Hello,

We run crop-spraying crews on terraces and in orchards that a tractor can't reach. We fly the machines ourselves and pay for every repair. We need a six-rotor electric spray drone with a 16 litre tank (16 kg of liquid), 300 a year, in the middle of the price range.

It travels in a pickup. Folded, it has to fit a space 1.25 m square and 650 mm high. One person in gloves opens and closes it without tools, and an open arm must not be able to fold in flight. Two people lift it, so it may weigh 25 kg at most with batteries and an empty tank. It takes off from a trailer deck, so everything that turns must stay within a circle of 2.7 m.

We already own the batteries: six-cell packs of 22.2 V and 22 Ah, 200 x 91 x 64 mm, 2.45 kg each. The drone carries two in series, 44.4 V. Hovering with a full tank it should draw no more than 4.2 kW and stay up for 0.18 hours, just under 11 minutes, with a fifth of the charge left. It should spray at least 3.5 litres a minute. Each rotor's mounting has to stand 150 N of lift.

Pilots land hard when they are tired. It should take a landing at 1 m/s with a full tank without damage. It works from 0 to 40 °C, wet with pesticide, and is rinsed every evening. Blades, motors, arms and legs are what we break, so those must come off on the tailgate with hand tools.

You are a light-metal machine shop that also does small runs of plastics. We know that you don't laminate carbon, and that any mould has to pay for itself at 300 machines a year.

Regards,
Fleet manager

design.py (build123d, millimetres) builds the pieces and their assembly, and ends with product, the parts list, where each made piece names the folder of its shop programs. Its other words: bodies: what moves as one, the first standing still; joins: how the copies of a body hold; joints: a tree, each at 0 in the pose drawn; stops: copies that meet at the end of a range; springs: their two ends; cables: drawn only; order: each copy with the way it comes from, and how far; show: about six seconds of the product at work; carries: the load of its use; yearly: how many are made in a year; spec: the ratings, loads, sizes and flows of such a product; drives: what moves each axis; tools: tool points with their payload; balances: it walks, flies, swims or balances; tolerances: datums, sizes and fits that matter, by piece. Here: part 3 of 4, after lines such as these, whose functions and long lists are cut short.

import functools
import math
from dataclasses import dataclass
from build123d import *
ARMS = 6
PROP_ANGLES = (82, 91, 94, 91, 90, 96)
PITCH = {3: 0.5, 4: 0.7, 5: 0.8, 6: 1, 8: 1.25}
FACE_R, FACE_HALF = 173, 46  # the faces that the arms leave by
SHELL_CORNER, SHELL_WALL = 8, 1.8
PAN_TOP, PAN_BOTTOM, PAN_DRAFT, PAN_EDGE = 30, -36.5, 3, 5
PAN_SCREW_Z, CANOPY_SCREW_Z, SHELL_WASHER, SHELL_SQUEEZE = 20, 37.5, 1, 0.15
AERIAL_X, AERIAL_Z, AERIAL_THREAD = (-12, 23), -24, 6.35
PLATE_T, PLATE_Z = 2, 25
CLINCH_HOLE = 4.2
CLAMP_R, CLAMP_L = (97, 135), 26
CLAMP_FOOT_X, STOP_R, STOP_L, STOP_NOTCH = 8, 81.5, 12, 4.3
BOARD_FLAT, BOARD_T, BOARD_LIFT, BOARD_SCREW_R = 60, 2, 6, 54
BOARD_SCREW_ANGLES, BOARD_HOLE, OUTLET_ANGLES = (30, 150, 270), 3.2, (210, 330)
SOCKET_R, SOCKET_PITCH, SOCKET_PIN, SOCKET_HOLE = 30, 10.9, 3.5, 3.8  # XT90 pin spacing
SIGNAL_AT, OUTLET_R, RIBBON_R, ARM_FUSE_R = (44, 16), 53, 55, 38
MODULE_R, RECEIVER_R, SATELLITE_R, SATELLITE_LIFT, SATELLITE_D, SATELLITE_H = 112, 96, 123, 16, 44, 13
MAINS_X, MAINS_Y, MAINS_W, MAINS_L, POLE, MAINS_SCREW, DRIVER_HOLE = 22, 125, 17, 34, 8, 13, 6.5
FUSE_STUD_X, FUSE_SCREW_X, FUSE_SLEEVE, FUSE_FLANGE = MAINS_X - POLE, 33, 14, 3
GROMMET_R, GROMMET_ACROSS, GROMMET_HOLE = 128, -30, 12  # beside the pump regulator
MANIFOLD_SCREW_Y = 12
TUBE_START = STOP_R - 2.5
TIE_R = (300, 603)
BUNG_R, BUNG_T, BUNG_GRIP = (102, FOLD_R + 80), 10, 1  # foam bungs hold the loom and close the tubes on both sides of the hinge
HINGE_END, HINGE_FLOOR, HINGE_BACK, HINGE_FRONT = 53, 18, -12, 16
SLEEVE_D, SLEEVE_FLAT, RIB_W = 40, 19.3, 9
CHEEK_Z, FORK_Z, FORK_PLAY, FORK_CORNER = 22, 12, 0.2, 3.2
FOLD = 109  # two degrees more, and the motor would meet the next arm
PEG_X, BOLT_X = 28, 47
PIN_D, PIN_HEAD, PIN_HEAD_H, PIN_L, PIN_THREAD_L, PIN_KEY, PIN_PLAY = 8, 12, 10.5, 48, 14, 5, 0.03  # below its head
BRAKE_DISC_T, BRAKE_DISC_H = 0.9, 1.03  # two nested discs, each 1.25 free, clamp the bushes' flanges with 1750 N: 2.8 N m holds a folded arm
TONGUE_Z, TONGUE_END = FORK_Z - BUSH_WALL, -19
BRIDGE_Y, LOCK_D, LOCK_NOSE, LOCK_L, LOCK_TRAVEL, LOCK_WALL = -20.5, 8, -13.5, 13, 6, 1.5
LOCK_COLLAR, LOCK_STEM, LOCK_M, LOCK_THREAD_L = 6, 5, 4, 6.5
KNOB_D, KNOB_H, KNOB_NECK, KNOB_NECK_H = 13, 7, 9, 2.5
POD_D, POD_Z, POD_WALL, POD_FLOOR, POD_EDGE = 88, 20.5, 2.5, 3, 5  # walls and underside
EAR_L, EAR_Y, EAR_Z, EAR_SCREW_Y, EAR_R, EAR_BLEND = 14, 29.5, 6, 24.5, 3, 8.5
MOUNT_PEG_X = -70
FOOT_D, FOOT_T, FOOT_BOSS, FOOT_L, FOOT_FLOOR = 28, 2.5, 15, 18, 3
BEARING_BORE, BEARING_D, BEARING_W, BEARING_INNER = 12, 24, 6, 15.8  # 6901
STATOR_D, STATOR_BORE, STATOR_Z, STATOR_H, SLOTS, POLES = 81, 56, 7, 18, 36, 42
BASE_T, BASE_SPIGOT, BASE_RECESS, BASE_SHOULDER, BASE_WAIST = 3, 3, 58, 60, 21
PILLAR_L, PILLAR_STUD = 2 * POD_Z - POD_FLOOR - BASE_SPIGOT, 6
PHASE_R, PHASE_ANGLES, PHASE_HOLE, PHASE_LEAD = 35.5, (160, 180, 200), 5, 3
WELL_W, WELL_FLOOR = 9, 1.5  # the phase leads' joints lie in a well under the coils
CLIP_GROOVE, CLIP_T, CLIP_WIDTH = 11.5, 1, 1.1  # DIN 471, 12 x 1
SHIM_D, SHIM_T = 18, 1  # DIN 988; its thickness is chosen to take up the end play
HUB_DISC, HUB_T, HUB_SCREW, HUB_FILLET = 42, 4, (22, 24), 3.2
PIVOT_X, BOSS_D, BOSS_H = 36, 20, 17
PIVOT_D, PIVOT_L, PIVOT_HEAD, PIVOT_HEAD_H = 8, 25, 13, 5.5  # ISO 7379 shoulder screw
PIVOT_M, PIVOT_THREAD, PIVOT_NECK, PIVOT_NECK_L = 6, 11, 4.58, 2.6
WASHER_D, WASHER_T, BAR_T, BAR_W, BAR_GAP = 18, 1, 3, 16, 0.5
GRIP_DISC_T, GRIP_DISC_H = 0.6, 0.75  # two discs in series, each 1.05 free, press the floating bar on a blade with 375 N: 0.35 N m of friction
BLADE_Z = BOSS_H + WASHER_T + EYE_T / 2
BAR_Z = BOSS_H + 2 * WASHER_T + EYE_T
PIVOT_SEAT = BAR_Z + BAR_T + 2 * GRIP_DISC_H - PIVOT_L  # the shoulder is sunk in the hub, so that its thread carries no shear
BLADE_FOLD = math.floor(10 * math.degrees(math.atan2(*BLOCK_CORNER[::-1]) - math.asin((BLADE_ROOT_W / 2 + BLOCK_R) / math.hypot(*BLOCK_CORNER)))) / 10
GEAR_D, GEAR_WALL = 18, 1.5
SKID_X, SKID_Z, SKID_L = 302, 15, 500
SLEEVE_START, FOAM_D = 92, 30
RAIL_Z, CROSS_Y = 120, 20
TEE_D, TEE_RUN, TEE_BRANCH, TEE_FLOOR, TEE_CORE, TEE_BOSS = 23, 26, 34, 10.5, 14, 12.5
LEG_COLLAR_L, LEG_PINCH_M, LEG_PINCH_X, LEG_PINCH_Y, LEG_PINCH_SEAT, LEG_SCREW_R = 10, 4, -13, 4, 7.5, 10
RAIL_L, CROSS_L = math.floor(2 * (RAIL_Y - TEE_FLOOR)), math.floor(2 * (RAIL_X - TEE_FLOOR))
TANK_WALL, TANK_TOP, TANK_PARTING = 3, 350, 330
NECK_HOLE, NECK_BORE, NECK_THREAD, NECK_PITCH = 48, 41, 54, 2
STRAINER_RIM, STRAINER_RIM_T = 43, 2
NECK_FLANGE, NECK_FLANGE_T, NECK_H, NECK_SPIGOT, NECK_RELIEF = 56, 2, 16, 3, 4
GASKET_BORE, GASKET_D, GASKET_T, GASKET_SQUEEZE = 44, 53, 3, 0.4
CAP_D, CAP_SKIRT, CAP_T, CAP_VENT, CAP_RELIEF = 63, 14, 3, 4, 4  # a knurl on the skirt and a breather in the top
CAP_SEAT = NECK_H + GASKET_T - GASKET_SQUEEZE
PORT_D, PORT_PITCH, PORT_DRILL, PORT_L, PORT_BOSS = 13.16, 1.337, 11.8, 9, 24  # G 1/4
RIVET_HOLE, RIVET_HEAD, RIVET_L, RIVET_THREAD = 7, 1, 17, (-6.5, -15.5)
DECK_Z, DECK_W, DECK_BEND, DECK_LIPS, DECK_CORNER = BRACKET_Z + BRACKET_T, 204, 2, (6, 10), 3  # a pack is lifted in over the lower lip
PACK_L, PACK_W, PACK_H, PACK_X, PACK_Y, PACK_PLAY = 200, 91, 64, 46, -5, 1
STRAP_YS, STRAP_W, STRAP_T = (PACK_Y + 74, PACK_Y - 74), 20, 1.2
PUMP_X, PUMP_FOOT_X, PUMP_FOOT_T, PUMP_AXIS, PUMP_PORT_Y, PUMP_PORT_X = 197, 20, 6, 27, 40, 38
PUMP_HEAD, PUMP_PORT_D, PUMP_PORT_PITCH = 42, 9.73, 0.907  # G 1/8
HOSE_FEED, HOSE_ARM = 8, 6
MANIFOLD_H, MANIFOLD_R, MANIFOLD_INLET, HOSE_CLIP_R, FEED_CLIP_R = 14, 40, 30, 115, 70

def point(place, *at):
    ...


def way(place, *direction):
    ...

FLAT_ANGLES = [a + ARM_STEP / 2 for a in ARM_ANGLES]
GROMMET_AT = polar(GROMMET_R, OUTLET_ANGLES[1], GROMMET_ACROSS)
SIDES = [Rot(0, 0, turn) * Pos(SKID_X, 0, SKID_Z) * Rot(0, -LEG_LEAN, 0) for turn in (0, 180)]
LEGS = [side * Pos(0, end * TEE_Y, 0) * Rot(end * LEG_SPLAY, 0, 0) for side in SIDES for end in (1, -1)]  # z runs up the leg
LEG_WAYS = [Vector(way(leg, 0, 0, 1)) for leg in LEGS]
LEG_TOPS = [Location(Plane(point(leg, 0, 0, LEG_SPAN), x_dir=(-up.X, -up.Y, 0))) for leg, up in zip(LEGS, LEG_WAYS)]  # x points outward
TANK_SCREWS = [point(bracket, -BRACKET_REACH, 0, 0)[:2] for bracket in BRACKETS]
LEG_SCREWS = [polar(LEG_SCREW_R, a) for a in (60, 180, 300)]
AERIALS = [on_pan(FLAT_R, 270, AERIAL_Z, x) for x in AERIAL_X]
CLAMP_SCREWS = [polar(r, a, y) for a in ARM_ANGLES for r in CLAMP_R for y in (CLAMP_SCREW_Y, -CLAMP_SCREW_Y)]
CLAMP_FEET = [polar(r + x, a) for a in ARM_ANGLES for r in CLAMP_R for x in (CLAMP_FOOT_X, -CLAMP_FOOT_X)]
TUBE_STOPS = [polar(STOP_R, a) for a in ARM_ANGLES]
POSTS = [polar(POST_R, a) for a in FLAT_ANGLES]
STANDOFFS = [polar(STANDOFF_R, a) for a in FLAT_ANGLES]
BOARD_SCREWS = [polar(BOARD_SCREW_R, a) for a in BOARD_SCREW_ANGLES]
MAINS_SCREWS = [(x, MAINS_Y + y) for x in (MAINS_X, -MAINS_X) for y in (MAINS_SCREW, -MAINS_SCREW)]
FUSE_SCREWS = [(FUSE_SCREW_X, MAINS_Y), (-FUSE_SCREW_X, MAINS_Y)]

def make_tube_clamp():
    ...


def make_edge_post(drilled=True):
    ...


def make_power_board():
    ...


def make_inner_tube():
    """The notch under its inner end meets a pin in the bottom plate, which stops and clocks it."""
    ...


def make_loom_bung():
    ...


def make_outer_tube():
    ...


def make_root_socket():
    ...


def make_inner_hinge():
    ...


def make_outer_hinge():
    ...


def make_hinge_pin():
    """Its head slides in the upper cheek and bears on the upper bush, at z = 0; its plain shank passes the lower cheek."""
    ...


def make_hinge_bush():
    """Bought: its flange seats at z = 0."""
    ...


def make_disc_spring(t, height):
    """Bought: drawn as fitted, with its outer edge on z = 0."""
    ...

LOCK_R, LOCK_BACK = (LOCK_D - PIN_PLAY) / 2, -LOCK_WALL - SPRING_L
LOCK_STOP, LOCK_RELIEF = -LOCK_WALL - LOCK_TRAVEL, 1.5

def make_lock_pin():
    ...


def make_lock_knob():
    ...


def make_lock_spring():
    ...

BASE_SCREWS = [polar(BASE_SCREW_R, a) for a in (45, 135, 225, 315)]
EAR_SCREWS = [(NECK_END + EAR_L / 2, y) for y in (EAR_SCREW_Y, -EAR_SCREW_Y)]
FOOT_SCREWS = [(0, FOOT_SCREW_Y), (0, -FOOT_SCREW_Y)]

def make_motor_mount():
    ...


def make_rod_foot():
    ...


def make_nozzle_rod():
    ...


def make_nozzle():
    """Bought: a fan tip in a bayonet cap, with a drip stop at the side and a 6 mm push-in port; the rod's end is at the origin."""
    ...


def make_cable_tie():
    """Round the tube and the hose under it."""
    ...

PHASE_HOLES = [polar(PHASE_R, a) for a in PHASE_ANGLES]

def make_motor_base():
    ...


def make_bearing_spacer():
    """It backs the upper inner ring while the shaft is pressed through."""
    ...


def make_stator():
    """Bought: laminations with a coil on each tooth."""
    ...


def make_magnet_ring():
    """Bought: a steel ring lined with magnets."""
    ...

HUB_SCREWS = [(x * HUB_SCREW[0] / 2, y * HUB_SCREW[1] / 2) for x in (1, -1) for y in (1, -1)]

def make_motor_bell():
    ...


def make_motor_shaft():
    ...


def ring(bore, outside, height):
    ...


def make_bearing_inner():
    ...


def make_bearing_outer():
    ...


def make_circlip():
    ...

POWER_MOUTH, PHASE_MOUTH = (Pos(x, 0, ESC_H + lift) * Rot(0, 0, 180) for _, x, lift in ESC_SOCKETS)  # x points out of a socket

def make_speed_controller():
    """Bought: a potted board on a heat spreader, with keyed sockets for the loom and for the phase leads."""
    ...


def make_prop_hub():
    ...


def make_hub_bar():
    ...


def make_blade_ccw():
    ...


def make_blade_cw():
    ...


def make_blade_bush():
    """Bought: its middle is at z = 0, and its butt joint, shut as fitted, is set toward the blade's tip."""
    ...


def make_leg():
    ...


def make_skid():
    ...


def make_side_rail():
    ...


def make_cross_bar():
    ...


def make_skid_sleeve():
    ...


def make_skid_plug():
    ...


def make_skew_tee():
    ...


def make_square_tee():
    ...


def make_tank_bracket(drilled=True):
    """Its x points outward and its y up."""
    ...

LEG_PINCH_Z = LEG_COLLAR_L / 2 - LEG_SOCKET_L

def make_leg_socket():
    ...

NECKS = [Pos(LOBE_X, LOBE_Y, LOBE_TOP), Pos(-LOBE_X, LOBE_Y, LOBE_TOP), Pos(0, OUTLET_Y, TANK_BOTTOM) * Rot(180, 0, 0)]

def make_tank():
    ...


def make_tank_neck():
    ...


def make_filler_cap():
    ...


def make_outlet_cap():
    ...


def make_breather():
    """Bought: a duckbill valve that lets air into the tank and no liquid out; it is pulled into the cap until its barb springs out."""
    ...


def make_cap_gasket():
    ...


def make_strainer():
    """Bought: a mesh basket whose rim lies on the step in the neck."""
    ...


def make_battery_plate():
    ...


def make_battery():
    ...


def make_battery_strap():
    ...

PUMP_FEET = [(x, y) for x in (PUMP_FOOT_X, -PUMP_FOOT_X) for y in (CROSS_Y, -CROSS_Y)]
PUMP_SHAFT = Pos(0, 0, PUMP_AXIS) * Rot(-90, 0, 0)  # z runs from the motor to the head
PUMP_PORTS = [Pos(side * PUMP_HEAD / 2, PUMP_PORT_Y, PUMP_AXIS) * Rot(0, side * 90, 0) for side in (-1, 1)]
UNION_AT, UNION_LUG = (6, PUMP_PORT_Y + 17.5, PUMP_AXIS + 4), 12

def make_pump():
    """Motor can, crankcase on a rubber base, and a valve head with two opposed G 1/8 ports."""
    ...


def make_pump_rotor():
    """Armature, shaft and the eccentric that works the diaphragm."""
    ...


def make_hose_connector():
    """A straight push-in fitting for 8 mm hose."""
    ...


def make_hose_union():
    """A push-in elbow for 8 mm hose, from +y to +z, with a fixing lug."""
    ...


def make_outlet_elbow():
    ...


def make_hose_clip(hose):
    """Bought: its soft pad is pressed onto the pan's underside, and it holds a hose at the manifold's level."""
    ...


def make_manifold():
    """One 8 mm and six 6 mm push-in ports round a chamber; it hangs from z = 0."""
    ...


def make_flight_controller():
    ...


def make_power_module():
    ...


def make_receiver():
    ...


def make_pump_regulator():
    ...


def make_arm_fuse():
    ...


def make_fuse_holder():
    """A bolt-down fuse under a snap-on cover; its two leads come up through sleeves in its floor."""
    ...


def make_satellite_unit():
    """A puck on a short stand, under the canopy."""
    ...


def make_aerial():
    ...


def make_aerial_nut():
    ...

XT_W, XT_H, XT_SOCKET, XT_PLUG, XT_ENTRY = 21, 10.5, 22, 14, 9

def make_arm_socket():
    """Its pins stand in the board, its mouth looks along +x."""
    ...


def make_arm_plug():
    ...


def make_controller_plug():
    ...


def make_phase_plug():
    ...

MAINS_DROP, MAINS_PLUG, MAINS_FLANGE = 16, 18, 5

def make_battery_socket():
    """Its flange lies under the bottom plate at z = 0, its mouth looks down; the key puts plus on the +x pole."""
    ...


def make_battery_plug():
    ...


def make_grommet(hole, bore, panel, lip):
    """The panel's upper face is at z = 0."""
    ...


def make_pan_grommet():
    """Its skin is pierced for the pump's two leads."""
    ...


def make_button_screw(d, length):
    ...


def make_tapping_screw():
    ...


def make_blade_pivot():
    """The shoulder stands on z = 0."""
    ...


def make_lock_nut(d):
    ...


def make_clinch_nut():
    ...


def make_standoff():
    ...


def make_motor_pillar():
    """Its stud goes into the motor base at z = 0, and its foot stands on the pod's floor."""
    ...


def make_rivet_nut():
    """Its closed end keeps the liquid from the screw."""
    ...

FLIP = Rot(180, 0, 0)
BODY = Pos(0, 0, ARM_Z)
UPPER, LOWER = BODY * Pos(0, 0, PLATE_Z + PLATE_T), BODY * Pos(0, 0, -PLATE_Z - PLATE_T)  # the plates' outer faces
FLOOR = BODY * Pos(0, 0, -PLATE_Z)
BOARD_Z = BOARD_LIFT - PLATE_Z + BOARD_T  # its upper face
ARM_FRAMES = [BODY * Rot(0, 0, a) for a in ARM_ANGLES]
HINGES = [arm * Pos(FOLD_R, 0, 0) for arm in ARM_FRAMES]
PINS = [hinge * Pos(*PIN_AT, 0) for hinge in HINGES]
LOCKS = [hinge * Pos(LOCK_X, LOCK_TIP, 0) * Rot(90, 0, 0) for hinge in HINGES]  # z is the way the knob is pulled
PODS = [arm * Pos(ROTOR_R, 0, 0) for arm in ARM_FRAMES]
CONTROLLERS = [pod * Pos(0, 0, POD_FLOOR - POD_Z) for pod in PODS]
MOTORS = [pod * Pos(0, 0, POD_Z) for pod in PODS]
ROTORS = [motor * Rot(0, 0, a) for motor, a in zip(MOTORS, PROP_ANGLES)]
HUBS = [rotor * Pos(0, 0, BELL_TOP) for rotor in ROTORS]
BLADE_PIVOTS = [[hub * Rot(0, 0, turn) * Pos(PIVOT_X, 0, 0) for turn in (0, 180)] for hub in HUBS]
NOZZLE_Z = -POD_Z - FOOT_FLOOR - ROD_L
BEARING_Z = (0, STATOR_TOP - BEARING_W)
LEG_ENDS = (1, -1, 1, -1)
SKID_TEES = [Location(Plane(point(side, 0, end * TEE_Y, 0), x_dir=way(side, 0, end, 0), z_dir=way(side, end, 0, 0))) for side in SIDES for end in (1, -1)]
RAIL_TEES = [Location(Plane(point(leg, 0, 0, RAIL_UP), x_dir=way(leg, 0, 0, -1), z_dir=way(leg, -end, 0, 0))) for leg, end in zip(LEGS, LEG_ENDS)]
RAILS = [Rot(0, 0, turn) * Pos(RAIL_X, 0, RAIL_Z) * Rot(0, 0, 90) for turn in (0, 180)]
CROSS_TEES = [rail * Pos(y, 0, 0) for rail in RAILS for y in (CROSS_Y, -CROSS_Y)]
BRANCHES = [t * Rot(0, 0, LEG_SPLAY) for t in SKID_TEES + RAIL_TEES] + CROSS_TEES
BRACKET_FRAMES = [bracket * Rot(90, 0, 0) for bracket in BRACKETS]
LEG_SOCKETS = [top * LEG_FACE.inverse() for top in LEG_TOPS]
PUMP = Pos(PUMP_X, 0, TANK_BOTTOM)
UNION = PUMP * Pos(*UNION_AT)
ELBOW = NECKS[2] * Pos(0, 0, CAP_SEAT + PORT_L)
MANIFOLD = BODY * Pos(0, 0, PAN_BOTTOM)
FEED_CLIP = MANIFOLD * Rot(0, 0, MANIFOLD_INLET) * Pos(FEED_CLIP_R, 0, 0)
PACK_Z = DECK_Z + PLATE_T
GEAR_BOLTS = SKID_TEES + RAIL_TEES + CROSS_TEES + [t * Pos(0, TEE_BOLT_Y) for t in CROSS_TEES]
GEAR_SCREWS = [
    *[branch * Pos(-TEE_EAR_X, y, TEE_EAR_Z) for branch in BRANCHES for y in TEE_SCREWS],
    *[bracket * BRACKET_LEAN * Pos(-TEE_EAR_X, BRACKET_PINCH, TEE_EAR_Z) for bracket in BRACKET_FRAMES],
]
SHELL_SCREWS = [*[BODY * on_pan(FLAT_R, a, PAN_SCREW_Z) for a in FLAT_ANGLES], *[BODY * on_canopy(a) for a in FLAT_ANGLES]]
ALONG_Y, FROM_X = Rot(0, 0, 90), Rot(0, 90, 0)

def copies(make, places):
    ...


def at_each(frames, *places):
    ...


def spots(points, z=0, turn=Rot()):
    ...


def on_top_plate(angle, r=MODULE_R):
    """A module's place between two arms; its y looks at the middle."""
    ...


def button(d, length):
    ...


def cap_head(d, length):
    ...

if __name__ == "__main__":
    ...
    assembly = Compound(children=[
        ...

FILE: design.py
        *copies(make_tube_clamp, at_each(ARM_FRAMES, *[Pos(r, 0, 0) for r in CLAMP_R])),  # Tube clamp
        *copies(button(3, 8), at_each([LOWER], *spots(CLAMP_FEET, 0, FLIP))),  # Seat screw
        *copies(lambda: ring(3, CLINCH_HOLE, STOP_L), at_each([LOWER], *spots(TUBE_STOPS))),  # Tube stop
        *copies(cap_head(3, 60), at_each([UPPER], *spots(CLAMP_SCREWS))),  # Clamp screw
        *copies(make_clinch_nut, at_each([LOWER], *spots(CLAMP_SCREWS, 0, FLIP)) + at_each([UPPER], *spots(FUSE_SCREWS, -PLATE_T, FLIP))),  # Press nut
        *copies(button(3, 12), at_each(ARM_FRAMES, Pos(CLAMP_R[0], 0, PLATE_Z + PLATE_T))),  # Retaining screw
        *copies(make_edge_post, [BODY * Rot(0, 0, a) for a in FLAT_ANGLES]),  # Edge post
        *copies(make_standoff, at_each([FLOOR], *spots(STANDOFFS))),  # Standoff
        *copies(button(3, 8), [*at_each([LOWER], *spots(POSTS + STANDOFFS, 0, FLIP)), *at_each([UPPER], *spots(POSTS))]),  # Plate screw
        *copies(button(3, 10), at_each([UPPER], *spots(STANDOFFS, PLATE_T))),  # Access screw
        *copies(lambda: ring(3.2, 7, SHELL_WASHER), SHELL_SCREWS),  # Shell washer
        *copies(button(3, 8), at_each(SHELL_SCREWS, Pos(0, 0, SHELL_WASHER - SHELL_SQUEEZE))),  # Shell screw
        BODY * Pos(0, 0, BOARD_Z - BOARD_T) * make_power_board(),  # Power board-1
        *copies(lambda: ring(3, CLINCH_HOLE, BOARD_LIFT + PLATE_T), at_each([LOWER], *spots(BOARD_SCREWS))),  # Board standoff
        *copies(button(3, 6), [*at_each([BODY], *spots(BOARD_SCREWS, BOARD_Z)), *at_each([FLOOR], *spots(MAINS_SCREWS)), *at_each([MANIFOLD], *spots([(0, MANIFOLD_SCREW_Y), (0, -MANIFOLD_SCREW_Y)], SHELL_WALL))]),  # Short screw
        *copies(make_arm_socket, at_each(ARM_FRAMES, Pos(SOCKET_R, 0, BOARD_Z))),  # Arm socket
        *copies(make_arm_plug, at_each(ARM_FRAMES, Pos(SOCKET_R + XT_SOCKET, 0, BOARD_Z))),  # Arm plug
        *copies(make_arm_fuse, [BODY * Rot(0, 0, a) * Pos(ARM_FUSE_R, 0, BOARD_Z) for a in FLAT_ANGLES]),  # Arm fuse
        *copies(make_battery_socket, at_each([LOWER], Pos(MAINS_X, MAINS_Y), Pos(-MAINS_X, MAINS_Y))),  # Battery socket
        *copies(make_battery_plug, at_each([LOWER], Pos(MAINS_X, MAINS_Y, -MAINS_DROP), Pos(-MAINS_X, MAINS_Y, -MAINS_DROP))),  # Battery plug
        UPPER * Pos(0, 0, PLATE_T) * make_flight_controller(),  # Flight controller-1
        on_top_plate(OUTLET_ANGLES[0]) * make_power_module(),  # Power module-1
        on_top_plate(270, RECEIVER_R) * make_receiver(),  # Receiver-1
        on_top_plate(270, SATELLITE_R) * make_satellite_unit(),  # Satellite unit-1
        on_top_plate(OUTLET_ANGLES[1]) * make_pump_regulator(),  # Pump regulator-1
        UPPER * Pos(0, MAINS_Y) * make_fuse_holder(),  # Fuse holder-1
        *copies(button(3, 8), at_each([UPPER], *spots(FUSE_SCREWS, FUSE_FLANGE))),  # Holder screw
        *copies(make_aerial, at_each([BODY], *AERIALS)),  # Aerial
        *copies(make_aerial_nut, [BODY * aerial * Pos(0, 0, -SHELL_WALL) * FLIP for aerial in AERIALS]),  # Aerial nut
        *copies(lambda: make_grommet(GROMMET_HOLE, 8, PLATE_T, 2), [BODY * Pos(*GROMMET_AT, z) for z in (-PLATE_Z, PLATE_Z + PLATE_T)]),  # Grommet
        BODY * Pos(*GROMMET_AT, PAN_BOTTOM + SHELL_WALL) * Rot(0, 0, OUTLET_ANGLES[1]) * make_pan_grommet(),  # Pan grommet-1
        MANIFOLD * make_manifold(),  # Manifold-1
        *copies(lambda: make_hose_clip(HOSE_ARM), at_each(ARM_FRAMES, Pos(HOSE_CLIP_R, 0, PAN_BOTTOM))),  # Hose clip
        FEED_CLIP * make_hose_clip(HOSE_FEED),  # Feed clip-1
        *copies(make_inner_tube, at_each(ARM_FRAMES, Pos(TUBE_START, 0, 0))),  # Inner tube
        *copies(make_root_socket, at_each(ARM_FRAMES, Pos(FACE_R, 0, 0) * FROM_X)),  # Root socket
        *copies(make_loom_bung, at_each(ARM_FRAMES, *[Pos(r, 0, 0) * FROM_X for r in BUNG_R])),  # Loom bung
        *copies(make_cable_tie, at_each(ARM_FRAMES, *[Pos(r, 0, 0) for r in TIE_R])),  # Cable tie
        *copies(make_inner_hinge, HINGES),  # Inner hinge
        *copies(make_outer_hinge, HINGES),  # Outer hinge
        *copies(make_hinge_bush, at_each(PINS, Pos(0, 0, TONGUE_Z), FLIP * Pos(0, 0, TONGUE_Z))),  # Hinge bush
        *copies(make_hinge_pin, at_each(PINS, Pos(0, 0, FORK_Z))),  # Hinge pin

        *copies(lambda: make_disc_spring(BRAKE_DISC_T, BRAKE_DISC_H), at_each(PINS, *[FLIP * Pos(0, 0, CHEEK_Z + z) for z in (0, BRAKE_DISC_T)])),  # Hinge spring
        *copies(lambda: make_lock_nut(PIN_D), at_each(PINS, FLIP * Pos(0, 0, CHEEK_Z + BRAKE_DISC_T + BRAKE_DISC_H))),  # Hinge nut
        *copies(make_lock_pin, LOCKS),  # Lock pin
        *copies(make_lock_spring, at_each(LOCKS, Pos(0, 0, LOCK_BACK))),  # Lock spring
        *copies(make_lock_knob, LOCKS),  # Lock knob
        *copies(button(4, 6), at_each(HINGES, Pos(-PEG_X, 0, CHEEK_Z), Pos(PEG_X, 0, CHEEK_Z))),  # Peg screw
        *copies(cap_head(4, 45), at_each(HINGES, Pos(BOLT_X, SLEEVE_FLAT, 0) * Rot(-90, 0, 0))),  # Cross bolt
        *copies(lambda: make_lock_nut(4), at_each(HINGES, Pos(BOLT_X, -SLEEVE_FLAT, 0) * Rot(90, 0, 0))),  # Cross nut
        *copies(make_outer_tube, at_each(HINGES, Pos(HINGE_FLOOR, 0, 0))),  # Outer tube
        *copies(make_motor_mount, PODS),  # Motor mount
        *copies(button(4, 12), at_each(PODS, *spots(EAR_SCREWS, EAR_Z))),  # Neck screw
        *copies(button(4, 6), at_each(PODS, Pos(MOUNT_PEG_X, 0, POD_Z))),  # Mount peg
        *copies(make_speed_controller, CONTROLLERS),  # Speed controller
        *copies(make_controller_plug, at_each(CONTROLLERS, POWER_MOUTH)),  # Controller plug
        *copies(make_phase_plug, at_each(CONTROLLERS, PHASE_MOUTH)),  # Phase plug
        *copies(make_rod_foot, at_each(PODS, Pos(0, 0, -POD_Z))),  # Rod foot
        *copies(cap_head(3, 10), at_each(PODS, *spots(FOOT_SCREWS, -POD_Z - FOOT_T, FLIP))),  # Foot screw
        *copies(make_nozzle_rod, at_each(PODS, Pos(0, 0, -POD_Z - FOOT_FLOOR) * FROM_X)),  # Nozzle rod
        *copies(make_nozzle, at_each(PODS, Pos(0, 0, NOZZLE_Z))),  # Nozzle
        *copies(make_motor_base, MOTORS),  # Motor base
        *copies(lambda: make_grommet(PHASE_HOLE, PHASE_LEAD, WELL_FLOOR, 1.5), at_each(MOTORS, *spots(PHASE_HOLES, WELL_FLOOR - BASE_SPIGOT))),  # Phase grommet
        *copies(make_motor_pillar, at_each(MOTORS, *spots(BASE_SCREWS, -BASE_SPIGOT))),  # Motor pillar
        *copies(button(4, 8), at_each(PODS, *spots(BASE_SCREWS, -POD_Z, FLIP))),  # Base screw
        *copies(make_bearing_outer, at_each(MOTORS, *[Pos(0, 0, z) for z in BEARING_Z])),  # Bearing outer ring
        *copies(make_bearing_inner, at_each(ROTORS, *[Pos(0, 0, z) for z in BEARING_Z])),  # Bearing inner ring
        *copies(make_bearing_spacer, at_each(ROTORS, Pos(0, 0, BEARING_W))),  # Bearing spacer
        *copies(make_stator, at_each(MOTORS, Pos(0, 0, STATOR_Z))),  # Stator
        *copies(make_magnet_ring, ROTORS),  # Magnet ring
        *copies(make_motor_bell, ROTORS),  # Motor bell
        *copies(make_motor_shaft, ROTORS),  # Motor shaft
        *copies(lambda: ring(BEARING_BORE + 0.05, SHIM_D, SHIM_T), at_each(ROTORS, Pos(0, 0, -SHIM_T))),  # Shim ring
        *copies(make_circlip, at_each(ROTORS, Pos(0, 0, -SHIM_T - CLIP_WIDTH + 0.05))),  # Circlip
        *copies(make_prop_hub, HUBS),  # Prop hub
        *copies(cap_head(3, 10), at_each(HUBS, *spots(HUB_SCREWS, HUB_T))),  # Hub screw
        *copies(make_hub_bar, at_each(HUBS, Pos(0, 0, BAR_Z))),  # Hub bar
        *copies(make_blade_pivot, at_each(sum(BLADE_PIVOTS, []), Pos(0, 0, PIVOT_SEAT))),  # Blade pivot
        *copies(lambda: make_disc_spring(GRIP_DISC_T, GRIP_DISC_H), at_each(sum(BLADE_PIVOTS, []), *[Pos(0, 0, BAR_Z + BAR_T + GRIP_DISC_H) * turn for turn in (FLIP, Rot())])),  # Blade spring
        *copies(lambda: ring(PIVOT_D + 0.2, WASHER_D, WASHER_T), at_each(sum(BLADE_PIVOTS, []), Pos(0, 0, BOSS_H), Pos(0, 0, BAR_Z - WASHER_T))),  # Blade washer
        *copies(make_blade_cw, at_each(sum(BLADE_PIVOTS[0::2], []), Pos(0, 0, BLADE_Z))),  # Blade CW
        *copies(make_blade_ccw, at_each(sum(BLADE_PIVOTS[1::2], []), Pos(0, 0, BLADE_Z))),  # Blade CCW
        *copies(make_blade_bush, at_each(sum(BLADE_PIVOTS, []), Pos(0, 0, BLADE_Z))),  # Blade bush
        *copies(make_leg, [leg * Rot(0, 0, 90 - 90 * end) * Pos(0, 0, TEE_FLOOR) * Rot(0, -90, 0) for leg, end in zip(LEGS, LEG_ENDS)]),  # Leg
        *copies(make_leg_socket, LEG_SOCKETS),  # Leg socket
        *copies(button(4, 8), at_each(LEG_TOPS, *spots(LEG_SCREWS, PLATE_T))),  # Leg screw
        *copies(cap_head(LEG_PINCH_M, 12), at_each(LEG_SOCKETS, Pos(LEG_PINCH_X, LEG_PINCH_Y, LEG_PINCH_Z) * Rot(-90, 0, 0))),  # Pinch screw
        *copies(make_skid, at_each(SIDES, FROM_X * ALONG_Y * Pos(-SKID_L / 2, 0, 0))),  # Skid
        *copies(make_skid_sleeve, at_each(SIDES, *[Rot(0, 0, turn) * Pos(SLEEVE_START, 0, 0) for turn in (90, -90)])),  # Skid sleeve
        *copies(make_skid_plug, at_each(SIDES, *[Rot(turn, 0, 0) * Pos(0, 0, SKID_L / 2) for turn in (-90, 90)])),  # Skid plug
        *copies(make_side_rail, at_each(RAILS, Pos(-RAIL_L / 2, 0, 0))),  # Side rail
        *copies(make_cross_bar, [Pos(-CROSS_L / 2, y, RAIL_Z) for y in (CROSS_Y, -CROSS_Y)]),  # Cross bar
        *copies(make_skew_tee, SKID_TEES + RAIL_TEES),  # Skew tee
        *copies(make_square_tee, CROSS_TEES),  # Square tee
        *copies(make_tapping_screw, GEAR_SCREWS),  # Gear screw
        *copies(button(3, 30), at_each(GEAR_BOLTS, Pos(0, 0, TEE_BOSS))),  # Gear bolt
        *copies(lambda: make_lock_nut(3), at_each(GEAR_BOLTS, FLIP * Pos(0, 0, TEE_BOSS))),  # Gear nut
        *copies(make_tank_bracket, BRACKET_FRAMES),  # Tank bracket
        make_tank(),  # Tank-1
        *copies(make_tank_neck, NECKS),  # Tank neck
        *copies(make_cap_gasket, at_each(NECKS, Pos(0, 0, NECK_H - GASKET_SQUEEZE / 2))),  # Cap gasket
        *copies(make_strainer, at_each(NECKS[:2], Pos(0, 0, NECK_H - STRAINER_RIM_T))),  # Strainer
        *copies(make_filler_cap, at_each(NECKS[:2], Pos(0, 0, CAP_SEAT))),  # Filler cap
        *copies(make_breather, at_each(NECKS[:2], Pos(0, 0, CAP_SEAT))),  # Breather
        NECKS[2] * Pos(0, 0, CAP_SEAT) * make_outlet_cap(),  # Outlet cap-1
        ELBOW * make_outlet_elbow(),  # Outlet elbow-1
        *copies(make_rivet_nut, spots(TANK_SCREWS, TANK_TOP)),  # Rivet nut
        *copies(button(5, 20), spots(TANK_SCREWS, PACK_Z)),  # Tank screw
        Pos(0, 0, DECK_Z) * make_battery_plate(),  # Battery plate-1
        *copies(make_battery, [Pos(x, PACK_Y, PACK_Z) for x in (PACK_X, -PACK_X)]),  # Battery
        *copies(make_battery_strap, [Pos(0, y, PACK_Z) for y in STRAP_YS]),  # Battery strap
        PUMP * make_pump(),  # Pump-1
        PUMP * PUMP_SHAFT * make_pump_rotor(),  # Pump rotor-1
        *copies(button(3, 30), at_each([PUMP], *spots(PUMP_FEET, PUMP_FOOT_T))),  # Pump bolt
        *copies(lambda: make_lock_nut(3), at_each([PUMP], *spots(PUMP_FEET, -GEAR_D, FLIP))),  # Pump nut
        *copies(make_hose_connector, at_each([PUMP], *PUMP_PORTS)),  # Hose connector
        UNION * make_hose_union(),  # Hose union-1
        UNION * Pos(-UNION_LUG, -4.5, 0) * Rot(-90, 0, 0) * make_button_screw(3, 8),  # Union screw-1
    ])


# ---------------------------------------------------------------- the product

EACH_ARM = range(ARMS)
SPIN = [-1, 1] * (ARMS // 2)  # seen from above, -1 is clockwise
Z, BELOW = (0, 0, 1), (0, 0, -1)


def named(piece, *numbers):
    return [f"{piece}-{n}" for n in numbers]


def every(piece, count, first=1):
    return named(piece, *range(first, first + count))


def of(k, piece, count=1):
    """The copies of a piece that belong to arm k."""
    return every(piece, count, k * count + 1)


def one(k, piece):
    return f"{piece}-{k + 1}"


def blades(k):
    return of(k // 2, "Blade CW" if SPIN[k] < 0 else "Blade CCW", 2)


def made(folder, material, finish, **more):
    return {"folder": folder, "material": material, "finish": finish, **more}


def unit(name, material, finish, grams, **more):
    return {"bought": name, "material": material, "finish": finish, "grams": grams, **more}


def steel(name):
    return {"bought": name, "finish": "stainless steel"}


def thread(male, d, pitch, start, end):
    return {"male": male, "d": d, "pitch": pitch, "from": start, "to": end}


def tapped(d, *ends):
    return [thread(False, d, PITCH[d], a, b) for a, b in ends]


ALUMINIUM, NYLON, ANODISED, CARBON = "aluminium 6061-T6", "PA6-GF30", "#19191b anodised aluminium", "#232326 anodised aluminium"
GEAR_TUBE, BOOT = "aluminium 7075-T6", "rubber EPDM"
MOTOR = "frameless outrunner motor 8118, 100 rpm/V, 36 slots, 42 poles, 50 V 60 A, 5 N m peak"
PUMP_NAME = "DC motor 12 V 60 W with diaphragm pump head, 5 l/min open, 4 l/min at 4 bar, FKM valves"
CAP_THREAD = [thread(False, NECK_THREAD, NECK_PITCH, (0, 0, -CAP_SKIRT), (0, 0, -CAP_RELIEF))]

PIECES = {
    "Canopy": made("canopy", "ASA", "white plastic"),
    "Belly pan": made("belly_pan", "ASA", "white plastic"),
    "Root boot": made("root_boot", BOOT, "black rubber"),
    "Leg boot": made("leg_boot", BOOT, "black rubber"),
    "Socket boot": made("socket_boot", BOOT, "black rubber"),
    "Top plate": made("top_plate", ALUMINIUM, CARBON),
    "Bottom plate": made("bottom_plate", ALUMINIUM, CARBON),
    "Access plate": made("access_plate", ALUMINIUM, CARBON),
    "Tube clamp": made("tube_clamp", "aluminium 6063-T6", ANODISED),
    "Edge post": made("edge_post", ALUMINIUM, ANODISED),
    "Power board": made("power_board", "FR4", "black plastic"),
    "Inner tube": made("inner_tube", ALUMINIUM, CARBON),
    "Outer tube": made("outer_tube", ALUMINIUM, CARBON),
    "Root socket": made("root_socket", NYLON, "#232326 plastic"),
    "Inner hinge": made("inner_hinge", ALUMINIUM, ANODISED),
    "Outer hinge": made("outer_hinge", ALUMINIUM, ANODISED),
    "Hinge pin": made("hinge_pin", "stainless steel 420", "stainless steel", threads=[thread(True, PIN_D, PITCH[PIN_D], (0, 0, PIN_THREAD_L - PIN_L), (0, 0, -PIN_L))]),
    "Lock pin": made("lock_pin", "stainless steel 303", "stainless steel", threads=[thread(True, LOCK_M, PITCH[LOCK_M], (0, 0, LOCK_RELIEF), (0, 0, LOCK_THREAD_L))]),
    "Lock knob": made("lock_knob", "stainless steel 303", "stainless steel", threads=tapped(LOCK_M, ((0, 0, 0), (0, 0, KNOB_H)))),
    "Lock spring": made("lock_spring", "stainless steel 304", "stainless steel"),
    "Loom bung": made("loom_bung", "foam", "black foam"),
    "Motor mount": made("motor_mount", ALUMINIUM, ANODISED),
    "Rod foot": made("rod_foot", ALUMINIUM, ANODISED),
    "Nozzle rod": made("nozzle_rod", ALUMINIUM, CARBON),
    "Motor base": made("motor_base", ALUMINIUM, ANODISED),
    "Motor bell": made("motor_bell", ALUMINIUM, ANODISED),
    "Motor shaft": made("motor_shaft", "stainless steel 420", "stainless steel"),
    "Bearing spacer": made("bearing_spacer", ALUMINIUM, "aluminium"),
    "Prop hub": made("prop_hub", ALUMINIUM, ANODISED),
    "Hub bar": made("hub_bar", "aluminium 7075-T6", ANODISED),
    "Blade CW": made("blade_cw", NYLON, "#2b2b30 plastic"),
    "Blade CCW": made("blade_ccw", NYLON, "#2b2b30 plastic"),
    "Leg": made("leg", GEAR_TUBE, CARBON),
    "Leg socket": made("leg_socket", ALUMINIUM, ANODISED),
    "Skid": made("skid", GEAR_TUBE, CARBON),
    "Skid sleeve": made("skid_sleeve", "foam", "#2b2b30 foam"),
    "Side rail": made("side_rail", GEAR_TUBE, CARBON),
    "Cross bar": made("cross_bar", GEAR_TUBE, CARBON),
    "Skew tee": made("skew_tee", NYLON, "black plastic"),
    "Square tee": made("square_tee", NYLON, "black plastic"),
    "Tank bracket": made("tank_bracket", NYLON, "black plastic"),
    "Tank": made("tank", "HDPE", "white plastic"),
    "Tank neck": made("tank_neck", "HDPE", "white plastic", threads=[thread(True, NECK_THREAD, NECK_PITCH, (0, 0, NECK_H), (0, 0, NECK_FLANGE_T + NECK_RELIEF))]),
    "Filler cap": made("filler_cap", "PP", "white plastic", threads=CAP_THREAD),
    "Outlet cap": made("outlet_cap", "PP", "white plastic", threads=CAP_THREAD),
    "Cap gasket": made("cap_gasket", "rubber FKM", "black rubber"),
    "Battery plate": made("battery_plate", "aluminium 5052-H32", ANODISED),
    "Stator": unit(MOTOR, "copper", "copper", 300),
    "Magnet ring": unit(MOTOR, "steel", "black paint", 120),
    "Bearing outer ring": {"bought": "BEARING 6901"},
    "Bearing inner ring": {"bought": "BEARING 6901"},
    "Circlip": unit("shaft circlip DIN 471 12 x 1, groove 11.5 x 1.1", "stainless spring steel", "stainless steel", 0.5, flexible=True),
    "Shim ring": unit("shim ring 12 x 18 x 1, stainless, DIN 988", "stainless steel 304", "stainless steel", 1.1),
    "Speed controller": unit("potted field-oriented motor controller, 12 cells 50 V, 80 A, with XT60 and MR60 sockets", "aluminium", "black plastic", 75, threads=tapped(3, *[((*at, 0), (*at, 6)) for at in FOOT_SCREWS])),
    "Controller plug": unit("XT60 cable plug with signal pin, 30 A, 60 A peak", "PA6", "#e8b820 plastic", 4),
    "Phase plug": unit("MR60 three-pole cable plug, 30 A, 60 A peak", "PA6", "#e8b820 plastic", 4),
    "Blade pivot": unit("shoulder screw 8 x 25, M6, ISO 7379, 12.9", "alloy steel 12.9", "black zinc flake", 17, threads=[thread(True, PIVOT_M, PITCH[PIVOT_M], (0, 0, -PIVOT_NECK_L), (0, 0, -PIVOT_THREAD))]),
    "Blade bush": unit("wrapped composite bush 8 x 10 x 12, bronze-backed, PTFE-lined", "bronze", "bronze", 2.8),
    "Blade washer": unit("ptfe washer M8, 8.2 x 18 x 1", "PTFE", "black plastic", 0.45),
    "Blade spring": unit("disc spring DIN 2093 B, 16 x 8.2 x 0.6, 410 N, stainless", "stainless spring steel", "stainless steel", 0.7, flexible=True),
    "Hinge spring": unit("disc spring DIN 2093 A, 16 x 8.2 x 0.9, 1010 N, stainless", "stainless spring steel", "stainless steel", 1.05),
    "Hinge bush": unit("wrapped bronze flanged bush 8 x 10 x 9.5, flange 15", "bronze", "bronze", 3.2),
    "Nozzle": unit("flat-fan spray nozzle 110-015 with drip stop, 6 mm push-in, 0.6 l/min at 3 bar", "PA6", "black plastic", 24),
    "Pump": unit(PUMP_NAME, "PP", "black plastic", 320, threads=[
        *tapped(3, [(UNION_AT[0] - UNION_LUG, PUMP_PORT_Y + y, UNION_AT[2]) for y in (10, 4)]),
        *[thread(False, PUMP_PORT_D, PUMP_PORT_PITCH, point(port, 0, 0, 0), point(port, 0, 0, -7)) for port in PUMP_PORTS],
    ]),
    "Hose connector": unit("push-in connector G1/8, 8 mm tube, 10 bar", "PBT", "black plastic", 7, threads=[thread(True, PUMP_PORT_D, PUMP_PORT_PITCH, (0, 0, 0), (0, 0, -5))]),
    "Pump rotor": unit(PUMP_NAME, "steel", "copper", 180),
    "Hose union": unit("push-in union elbow, 8 mm tube, 10 bar", "PBT", "#1f6fd0 plastic", 9),
    "Outlet elbow": unit("push-in elbow G1/4, 8 mm tube, 10 bar", "PBT", "black plastic", 22, threads=[thread(True, PORT_D, PORT_PITCH, (0, 0, 0), (0, 0, -7))]),
    "Manifold": unit("push-in manifold, 8 mm to six 6 mm tubes, 10 bar, with M3 brass inserts", "PBT", "black plastic", 45, threads=tapped(3, *[((0, y, 0), (0, y, -7)) for y in (MANIFOLD_SCREW_Y, -MANIFOLD_SCREW_Y)])),
    "Breather": unit("duckbill check valve for a 4 mm hole, opens at 5 mbar", "rubber FKM", "white rubber", 0.15),
    "Strainer": unit("basket strainer 43 mm, 50 mesh", "PP", "white plastic", 5),
    "Battery": unit("lithium polymer pack 6S 22.2 V 22 Ah 25C, with protection board and thermistor", "lithium polymer", "dark grey plastic", 2450),
    "Battery strap": unit("hook-and-loop strap 20 mm", "fabric", "black fabric", 12, flexible=True),
    "Battery socket": unit("anti-spark two-pole panel socket 60 V 200 A, 400 A peak, keyed, with M3 brass inserts", "PA6", "#e8b820 plastic", 32, threads=tapped(3, *[((0, y, 0), (0, y, -MAINS_FLANGE)) for y in (MAINS_SCREW, -MAINS_SCREW)])),
    "Battery plug": unit("anti-spark two-pole cable plug 60 V 200 A, 400 A peak, keyed", "PA6", "#e8b820 plastic", 32),
    "Fuse holder": unit("covered fuse holder with MIDI fuse 58 V 200 A", "PA6", "black plastic", 35),
    "Arm socket": unit("XT90 board socket, right angle, 45 A, 90 A peak", "PA6", "#e8b820 plastic", 9),
    "Arm plug": unit("XT90 cable plug, 45 A, 90 A peak", "PA6", "#e8b820 plastic", 8),
    "Arm fuse": unit("surface-mount fuse 50 A, 75 V DC, clears a short within 10,000 A2s", "PA6", "white plastic", 1),
    "Flight controller": unit("spraying flight controller 5 V 3 W, with three inertial units and a barometer, on damping tape", "aluminium", "dark grey paint", 85),
    "Power module": unit("power module 60 V to 5 V 3 A, with voltage sensing", "ABS", "black plastic", 25),
    "Receiver": unit("2.4 GHz 12-channel radio receiver 5 V", "ABS", "black plastic", 15),
    "Satellite unit": unit("satellite receiver with compass 5 V, on its stand", "ABS", "black plastic", 38),
    "Pump regulator": unit("pump regulator 15-60 V to 12 V 6 A, with dry-run signal", "ABS", "black plastic", 72),
    "Aerial": unit("2.4 GHz stub aerial with 1/4-36 bulkhead thread", "rubber", "black rubber", 6, threads=[thread(True, AERIAL_THREAD, 0.706, (0, 0, 0), (0, 0, -9))]),
    "Aerial nut": unit("panel nut 1/4-36", "brass", "brass", 0.4, threads=[thread(False, AERIAL_THREAD, 0.706, (0, 0, 0), (0, 0, 2))]),
    "Canopy seal": unit("self-adhesive silicone sponge strip 3 x 3, by the metre", "foam", "light grey foam", 2),
    "Grommet": unit("open cable grommet, hole 12, bore 8, flange 16, groove 2", "rubber", "black rubber", 0.95),
    "Pan grommet": unit("rubber grommet, blind, for a 12 mm hole, 12 x 8, 1.5 mm panel", "rubber", "black rubber", 0.96),
    "Phase grommet": unit("rubber grommet for a 5 mm hole, 5 x 3, 1.5 mm panel", "rubber", "black rubber", 0.19),
    "Hose clip": unit("self-adhesive rubber cable clamp for 6 mm", "rubber", "white rubber", 0.8),
    "Shell washer": unit("sealing washer M3, 3.2 x 7 x 1", "rubber EPDM", "light grey rubber", 0.05),
    "Feed clip": unit("self-adhesive rubber cable clamp for 8 mm", "rubber", "white rubber", 0.9),
    "Cable tie": unit("cable tie 3.6 x 150", "PA6", "black plastic", 0.6, flexible=True),
    "Skid plug": unit("rubber tube end plug for tube dia. 18 x 1.5", "rubber", "black rubber", 4),
    "Standoff": unit("hexagon standoff M3 x 50, female-female, 5.5 across flats, aluminium", "aluminium", "aluminium", 3.3, threads=tapped(3, ((0, 0, 0), (0, 0, 8)), ((0, 0, 2 * PLATE_Z), (0, 0, 2 * PLATE_Z - 8)))),
    "Motor pillar": unit("male-female hexagon standoff M4 x 35 + 6, 7 across flats, aluminium", "aluminium", "aluminium", 4, threads=[
        thread(True, 4, PITCH[4], (0, 0, 0), (0, 0, PILLAR_STUD)), *tapped(4, ((0, 0, -PILLAR_L), (0, 0, 8 - PILLAR_L))),
    ]),
    "Rivet nut": unit("closed-end rivet nut M5, flat head with sealant, sheet 2-4.5, stainless", "stainless steel 304", "stainless steel", 3, threads=tapped(5, [(0, 0, z) for z in RIVET_THREAD])),
    "Press nut": steel("CLINCH M3"),
    "Board standoff": steel("STANDOFF M3x8"),
    "Tube stop": steel("STANDOFF M3x12"),
    "Seat screw": steel("ISO7380 M3x8"),
    "Clamp screw": steel("ISO4762 M3x60"),
    "Retaining screw": steel("ISO7380 M3x12"),
    "Plate screw": steel("ISO7380 M3x8"),
    "Access screw": steel("ISO7380 M3x10"),
    "Shell screw": steel("ISO7380 M3x8"),
    "Holder screw": steel("ISO7380 M3x8"),
    "Short screw": steel("ISO7380 M3x6"),
    "Peg screw": steel("ISO7380 M4x6"),
    "Mount peg": {"bought": "ISO7380 M4x6", "finish": "blackened stainless steel"},
    "Hinge nut": steel("ISO7040 M8"),
    "Cross bolt": steel("ISO4762 M4x45"),
    "Cross nut": steel("ISO10511 M4"),
    "Neck screw": steel("ISO7380 M4x12"),
    "Foot screw": steel("ISO4762 M3x10"),
    "Base screw": steel("ISO7380 M4x8"),
    "Hub screw": steel("ISO4762 M3x10"),
    "Leg screw": steel("ISO7380 M4x8"),
    "Pinch screw": steel("ISO4762 M4x12"),
    "Gear screw": steel("TAPPING 2.9x13"),
    "Gear bolt": steel("ISO7380 M3x30"),
    "Gear nut": steel("ISO10511 M3"),
    "Tank screw": steel("ISO7380 M5x20"),
    "Pump bolt": steel("ISO7380 M3x30"),
    "Pump nut": steel("ISO10511 M3"),
    "Union screw": steel("ISO7380 M3x8"),
}

BODIES = {"frame": ["Bottom plate-1"], "pump shaft": ["Pump rotor-1"]}
JOINTS = [{"name": "pump", "type": "hinge", "on": "frame", "moves": "pump shaft", "at": point(PUMP * PUMP_SHAFT, 0, 0, 0), "axis": (0, 1, 0)}]
DRIVES = [{"joint": "pump", "by": ["Pump-1", "Pump rotor-1"], "rated": 0.14, "peak": 0.3, "speed": 18000, "brake": False}]
STOPS, SPRINGS, FOLDED = [], [], []
MODULES = ["Power module-1", "Receiver-1", "Satellite unit-1", "Pump regulator-1"]
HOLDER_NUTS = every("Press nut", len(FUSE_SCREWS), len(CLAMP_SCREWS) + 1)
JOINS = [
    *[[nut, "Bottom plate-1", "press"] for nut in every("Press nut", len(CLAMP_SCREWS)) + every("Board standoff", len(BOARD_SCREWS)) + every("Tube stop", ARMS)],
    *[[nut, "Top plate-1", "press"] for nut in HOLDER_NUTS],
    *[[neck, "Tank-1", "weld"] for neck in every("Tank neck", 3)],  # spin welded
    *[[nut, "Tank-1", "crimp"] for nut in every("Rivet nut", 4)],  # set by folding its neck behind the wall; the fold is left undrawn
    *[[one(i, "Strainer"), one(i, "Tank neck"), "rests"] for i in range(2)],
    *[[one(i, "Battery plug"), one(i, "Battery socket"), "press"] for i in range(2)],  # plugged in by hand and held by its spring contacts
    *[[strap, pack, "tie"] for strap in every("Battery strap", 2) for pack in every("Battery", 2) + ["Battery plate-1"]],  # drawn tight and closed by hook and loop
    *[[module, "Top plate-1", "glue"] for module in MODULES],  # on double-sided foam tape
    ["Flight controller-1", "Access plate-1", "glue"],  # on double-sided damping tape
    *[[stuck, "Belly pan-1", "glue"] for stuck in ["Canopy seal-1", "Feed clip-1", *every("Hose clip", ARMS)]],  # by their adhesive backs
    *[[boot, "Belly pan-1", "glue"] for boot in [*every("Root boot", ARMS), *every("Leg boot", 4), "Socket boot-1"]],
]
for i in range(4):
    JOINS += [
        [one(i, "Leg socket"), one(i, "Leg"), "clamp"], [one(i, "Tank bracket"), one(i, "Leg"), "clamp"], [one(i, "Skew tee"), one(i, "Leg"), "clamp"],
        [one(i + 4, "Skew tee"), one(i // 2, "Side rail"), "clamp"], [one(i, "Square tee"), one((i + i // 2) % 2, "Cross bar"), "clamp"],
        [one(i, "Skid sleeve"), one(i // 2, "Skid"), "glue"], [one(i, "Skid plug"), one(i // 2, "Skid"), "press"],
    ]

for k in EACH_ARM:
    n = k + 1
    arm, lock, rotor, halves = f"arm {n}", f"lock {n}", f"rotor {n}", [one(k, "Outer hinge"), one(k, "Inner hinge")]
    BODIES[arm] = [
        *[one(k, piece) for piece in ("Outer hinge", "Outer tube", "Hinge pin", "Hinge nut", "Lock spring", "Cross bolt", "Cross nut", "Motor mount", "Mount peg")],
        *[one(k, piece) for piece in ("Speed controller", "Controller plug", "Phase plug", "Rod foot", "Nozzle rod", "Nozzle", "Motor base", "Stator")],
        *[of(k, piece, 2)[1] for piece in ("Peg screw", "Cable tie", "Loom bung")], *of(k, "Hinge spring", 2), *of(k, "Neck screw", 2), *of(k, "Foot screw", 2),
        *of(k, "Phase grommet", 3), *of(k, "Motor pillar", 4), *of(k, "Base screw", 4), *of(k, "Bearing outer ring", 2),
    ]
    BODIES[lock] = [one(k, "Lock pin"), one(k, "Lock knob")]
    BODIES[rotor] = [
        *[one(k, piece) for piece in ("Motor bell", "Magnet ring", "Motor shaft", "Bearing spacer", "Shim ring", "Circlip", "Prop hub", "Hub bar")],
        *of(k, "Bearing inner ring", 2), *of(k, "Hub screw", 4), *of(k, "Blade pivot", 2), *of(k, "Blade washer", 4), *of(k, "Blade spring", 4),
    ]
    stowed = {lock: LOCK_TRAVEL, f"blade {n}a": 180 - PROP_ANGLES[k], f"blade {n}b": -PROP_ANGLES[k]}
    FOLDED.append(stowed)
    JOINTS += [  # the sprung lock pin latches the spread arm; the hinge's friction holds it in every other place
        {"name": f"fold {n}", "type": "hinge", "on": "frame", "moves": arm, "at": point(PINS[k], 0, 0, 0), "axis": Z, "range": [0, FOLD], "after": stowed, "holds_by": [one(k, "Hinge pin"), of(k, "Hinge bush", 2)[0]]},
        {"name": lock, "type": "slide", "on": arm, "moves": lock, "at": point(LOCKS[k], 0, 0, LOCK_BACK), "axis": way(LOCKS[k], *Z), "range": [0, LOCK_TRAVEL]},
        {"name": rotor, "type": "hinge", "on": arm, "moves": rotor, "at": point(MOTORS[k], 0, 0, STATOR_Z), "axis": Z},
    ]
    DRIVES.append({"joint": rotor, "by": [one(k, "Stator"), one(k, "Magnet ring")], "rated": 2.5, "peak": 5, "speed": 26400, "brake": False})
    STOPS += [{"joint": f"fold {n}", "at": at, "between": halves} for at in (0, FOLD)]
    STOPS += [{"joint": lock, "at": at, "between": [one(k, piece), halves[0]]} for at, piece in ((0, "Lock knob"), (LOCK_TRAVEL, "Lock pin"))]
    SPRINGS.append({"copy": one(k, "Lock spring"), "from": [arm, point(LOCKS[k], 0, 0, -LOCK_WALL)], "to": [lock, point(LOCKS[k], 0, 0, LOCK_BACK)]})
    for letter, copy, bush, pivot, washer in zip("ab", blades(k), of(k, "Blade bush", 2), BLADE_PIVOTS[k], of(k, "Blade washer", 4)[1::2]):
        name = f"blade {n}{letter}"
        BODIES[name] = [copy, bush]
        JOINS.append([bush, copy, "press"])
        JOINTS.append({"name": name, "type": "hinge", "on": rotor, "moves": name, "at": point(pivot, 0, 0, BLADE_Z), "axis": Z, "range": [-BLADE_FOLD, BLADE_FOLD], "holds_by": [washer, copy]})
        STOPS += [{"joint": name, "at": at, "between": [copy, one(k, "Prop hub")]} for at in (-BLADE_FOLD, BLADE_FOLD)]
    JOINS += [
        *[[clamp, one(k, "Inner tube"), "clamp"] for clamp in of(k, "Tube clamp", 2)],
        *[[one(k, a), one(k, b), how] for a, b, how in (
            ("Root socket", "Inner tube", "glue"), ("Inner hinge", "Inner tube", "glue"), ("Outer hinge", "Outer tube", "glue"), ("Motor mount", "Outer tube", "clamp"),
            ("Nozzle rod", "Rod foot", "glue"), ("Nozzle", "Nozzle rod", "glue"), ("Stator", "Motor base", "glue"), ("Magnet ring", "Motor bell", "glue"),
            ("Motor shaft", "Motor bell", "press"), ("Circlip", "Motor shaft", "snap"),
        )],
        *[  # plugged in by hand and held by their spring contacts
            [one(k, plug), one(k, socket), "press"] for plug, socket in (("Arm plug", "Arm socket"), ("Controller plug", "Speed controller"), ("Phase plug", "Speed controller"))
        ],
        [one(k, "Arm socket"), "Power board-1", "solder"],
        [one(k, "Arm fuse"), "Power board-1", "solder"],
        *[[bush, one(k, "Inner hinge"), "press"] for bush in of(k, "Hinge bush", 2)],
        *[[outer, one(k, "Motor base"), "press"] for outer in of(k, "Bearing outer ring", 2)],
        *[[inner, one(k, "Motor shaft"), "press"] for inner in of(k, "Bearing inner ring", 2)],
        *[[copy, one(k, pipe), how] for piece, how in (("Cable tie", "tie"), ("Loom bung", "press")) for copy, pipe in zip(of(k, piece, 2), ("Inner tube", "Outer tube"))],
    ]


def put(what, side=None, travel=30):
    step = {"put": [what] if isinstance(what, str) else what}
    return {**step, "from": tuple(side), "travel": travel} if side else step


def group(name, *steps):
    return {"group": name, "steps": list(steps)}


def screw_in(piece, places, first=1, travel=15):
    return [put(f"{piece}-{first + i}", way(place, 0, 0, 1), travel) for i, place in enumerate(places)]


def bolt_up(first, count):
    places = GEAR_BOLTS[first - 1 : first - 1 + count]
    return [*screw_in("Gear bolt", places, first, 32), *screw_in("Gear nut", [place * FLIP for place in places], first, 8)]

def inner_arm(k):
    out, inward = way(ARM_FRAMES[k], 1, 0, 0), way(ARM_FRAMES[k], -1, 0, 0)
    upper, lower = of(k, "Hinge bush", 2)
    return [
        group(
            f"inner arm {k + 1}", put(one(k, "Inner hinge")), put(upper, Z), put(lower, BELOW), put(one(k, "Inner tube"), inward, 50),
            put(of(k, "Peg screw", 2)[0], Z), put(one(k, "Root socket"), inward, 190), put(of(k, "Loom bung", 2)[0], inward, 40),
        ),
        put(f"@inner arm {k + 1}", out, 120),
    ]


def outer_arm(k):
    """The loom is laid through both tubes as the arm is pinned, and plugged in at both ends before the motor closes the pod."""
    n, out, inward, left, right = k + 1, *[way(ARM_FRAMES[k], *to, 0) for to in ((1, 0), (-1, 0), (0, 1), (0, -1))]
    lower, upper = zip(of(k, "Bearing outer ring", 2), of(k, "Bearing inner ring", 2))
    return [
        group(
            f"pod {n}", put(one(k, "Motor mount")), put(one(k, "Speed controller"), Z, 45), put(one(k, "Rod foot"), BELOW), put(of(k, "Foot screw", 2), BELOW),
            put(one(k, "Nozzle rod"), BELOW), put(one(k, "Nozzle"), BELOW),
        ),
        group(f"tube {n}", put(one(k, "Outer tube")), put(of(k, "Loom bung", 2)[1], inward, 80)),
        group(
            f"outer arm {n}", put(one(k, "Outer hinge")), put(one(k, "Lock spring"), left, 80), put(one(k, "Lock pin"), left, 90), put(one(k, "Lock knob"), right, 10),
            put(f"@tube {n}", out, 50), put(of(k, "Peg screw", 2)[1], Z), put(one(k, "Cross bolt"), left, 55), put(one(k, "Cross nut"), right),
            put(f"@pod {n}", out, 50), put(one(k, "Mount peg"), Z), put(of(k, "Neck screw", 2), Z),
        ),
        put(f"@outer arm {n}", right, 70),
        put(one(k, "Hinge pin"), Z, 60),
        *[put(copy, BELOW, 20) for copy in [*of(k, "Hinge spring", 2), one(k, "Hinge nut")]],
        {"put": [one(k, "Arm plug")], "path": [way(ARM_FRAMES[k], *move) for move in ((XT_ENTRY + 1, 0, 0), (0, 0, 22), (-40, 0, 0), (0, 0, 60))]},
        put([one(k, "Controller plug"), one(k, "Phase plug")], inward, 7),
        group(f"bell {n}", put(one(k, "Motor bell")), put(one(k, "Motor shaft"), Z, 45), put(one(k, "Magnet ring"), BELOW)),
        group(
            f"motor {n}", put(one(k, "Motor base")), put(of(k, "Phase grommet", 3), BELOW), put(list(lower), BELOW), put(one(k, "Bearing spacer"), Z), put(list(upper), Z), put(one(k, "Stator"), Z),
            put(f"@bell {n}", Z, 45), put(one(k, "Shim ring"), BELOW, 10), put(one(k, "Circlip"), BELOW, 10), put(of(k, "Motor pillar", 4), BELOW, 10),
        ),
        put(f"@motor {n}", Z, 50),
        put(of(k, "Base screw", 4), BELOW),
    ]


def bushed_blades(k):
    """Each bush is pressed in on the bench, with a stepped mandrel that sets it midway in the eye."""
    steps = []
    for letter, copy, bush in zip("ab", blades(k), of(k, "Blade bush", 2)):
        name = f"bushed blade {k + 1}{letter}"
        steps += [group(name, put(copy), put(bush, Z)), put(f"@{name}", Z)]
    return steps


def from_every_arm(piece, count, *which):
    return [of(k, piece, count)[i] for k in EACH_ARM for i in which]


ORDER = [
    put("Cross bar-1"),
    put(named("Square tee", 1), (1, 0, 0)),
    put(named("Side rail", 1), (0, 1, 0), 130),
    put(named("Square tee", 4), (-1, 0, 0)),
    put(named("Side rail", 2), (0, 1, 0), 130),
    group("second cross bar", put("Cross bar-2"), put("Square tee-2", (1, 0, 0)), put("Square tee-3", (-1, 0, 0))),
    put("@second cross bar", (0, -1, 0), 70),
    *bolt_up(9, 8),
    *[put(one(i + 4, "Skew tee"), way(BRANCHES[i + 4], 0, -1, 0), 35) for i in range(4)],
    group(
        "tank", put("Tank-1"), put(named("Tank neck", 1, 2), Z), put("Tank neck-3", BELOW), put(every("Rivet nut", 4), Z), put(every("Strainer", 2), Z, 45),
        put(named("Cap gasket", 1, 2), Z), put(every("Filler cap", 2), Z), put(every("Breather", 2), Z), put("Cap gasket-3", BELOW), put("Outlet cap-1", BELOW), put("Outlet elbow-1", BELOW),
        put(every("Tank bracket", 4), Z), put("Battery plate-1", Z), put(every("Tank screw", 4), Z),
    ),
    put("@tank", Z, 80),
    group("pump", put(["Pump-1", "Pump rotor-1"]), *screw_in("Hose connector", PUMP_PORTS), put("Hose union-1", (0, 1, 0)), put("Union screw-1", (0, 1, 0))),
    put("@pump", Z, 60),
    put(every("Pump bolt", 4), Z, 35),
    put(every("Pump nut", 4), BELOW, 10),
    *screw_in("Gear screw", GEAR_SCREWS[8:24], 9),
    *[put(one(i, "Leg"), -LEG_WAYS[i], 460) for i in range(4)],
    *[put(one(i, "Skew tee"), -LEG_WAYS[i]) for i in range(4)],
    put(every("Skid", 2), (0, 1, 0), 380),
    put(named("Skid sleeve", 1, 4), (0, 1, 0), 170),
    put(named("Skid sleeve", 2, 3), (0, -1, 0), 170),
    put(named("Skid plug", 1, 4), (0, 1, 0)),
    put(named("Skid plug", 2, 3), (0, -1, 0)),
    *bolt_up(1, 8),
    *screw_in("Gear screw", GEAR_SCREWS[:8]),
    *screw_in("Gear screw", GEAR_SCREWS[24:], 25),
    *[put(one(i, "Leg socket"), LEG_WAYS[i], 45) for i in range(4)],
    *[put(one(i, "Pinch screw"), way(LEG_SOCKETS[i], 0, 1, 0)) for i in range(4)],
    *[put(one(i, "Leg boot"), LEG_WAYS[i]) for i in range(4)],
    group(
        "pan", put("Belly pan-1"), put("Manifold-1", BELOW), put(named("Short screw", 8, 9), Z), put(["Pan grommet-1", "Feed clip-1", *every("Hose clip", ARMS)], BELOW),
        put(every("Aerial", 2), way(AERIALS[0], 0, 0, 1)), put(every("Aerial nut", 2), way(AERIALS[0], 0, 0, -1), 12), *[put(one(k, "Root boot"), way(ARM_FRAMES[k], -1, 0, 0)) for k in EACH_ARM],
    ),
    group(
        "floor", put("Bottom plate-1"), put(every("Press nut", len(CLAMP_SCREWS)), BELOW), put([*every("Board standoff", 3), *every("Tube stop", ARMS), "Grommet-1"], BELOW), put(every("Battery socket", 2), BELOW),
        put(every("Short screw", 4, 4), Z), put(every("Edge post", ARMS) + every("Standoff", ARMS), Z), put(every("Plate screw", 2 * ARMS), BELOW),
        put(every("Tube clamp", 2 * ARMS), Z, 70), put(every("Seat screw", len(CLAMP_FEET)), BELOW),
        put("@pan", BELOW, 90), put("Socket boot-1", BELOW), *screw_in("Shell washer", SHELL_SCREWS[:ARMS]), *screw_in("Shell screw", SHELL_SCREWS[:ARMS]),
    ),
    put("@floor", Z, 60),
    put(every("Leg screw", 12), Z),
    group("board", put("Power board-1"), put(every("Arm socket", ARMS) + every("Arm fuse", ARMS), Z)),
    put("@board", Z, 70),
    put(every("Short screw", 3), Z),
    *[step for k in EACH_ARM for step in inner_arm(k)],
    group("roof", put("Top plate-1"), put([*HOLDER_NUTS, "Grommet-2"], BELOW), put("Fuse holder-1", Z), put(every("Holder screw", 2), Z)),
    put("@roof", Z),
    put(every("Clamp screw", len(CLAMP_SCREWS)) + every("Retaining screw", ARMS) + every("Plate screw", ARMS, 2 * ARMS + 1), Z, 70),
    *[step for k in EACH_ARM for step in outer_arm(k)],
    {"put": every("Cable tie", 2 * ARMS), "in_place": "tied"},
    put("Access plate-1", Z),
    put(every("Access screw", ARMS), Z),
    put(["Flight controller-1", *MODULES], Z),
    put("Canopy seal-1", Z),
    put("Canopy-1", Z, 50),
    *screw_in("Shell washer", SHELL_SCREWS[ARMS:], ARMS + 1),
    *screw_in("Shell screw", SHELL_SCREWS[ARMS:], ARMS + 1),
    put(every("Prop hub", ARMS), Z),
    put(every("Hub screw", 4 * ARMS), Z),
    put(from_every_arm("Blade washer", 4, 0, 2), Z),
    *[step for k in EACH_ARM for step in bushed_blades(k)],
    put(from_every_arm("Blade washer", 4, 1, 3), Z),
    put(every("Hub bar", ARMS), Z),
    put(from_every_arm("Blade spring", 4, 0, 2), Z),
    put(from_every_arm("Blade spring", 4, 1, 3), Z),
    put(every("Blade pivot", 2 * ARMS), Z, 35),
    {"put": every("Battery", 2), "path": [(0, 0, DECK_LIPS[0] + 0.5), (0, -320, 0)]},
    {"put": every("Battery strap", 2), "in_place": "threaded"},
    put(every("Battery plug", 2), BELOW, 12),
]

RED, BLACK, GREY, HOSE = "red rubber", "black rubber", "grey plastic", "#e4ebe8 plastic"
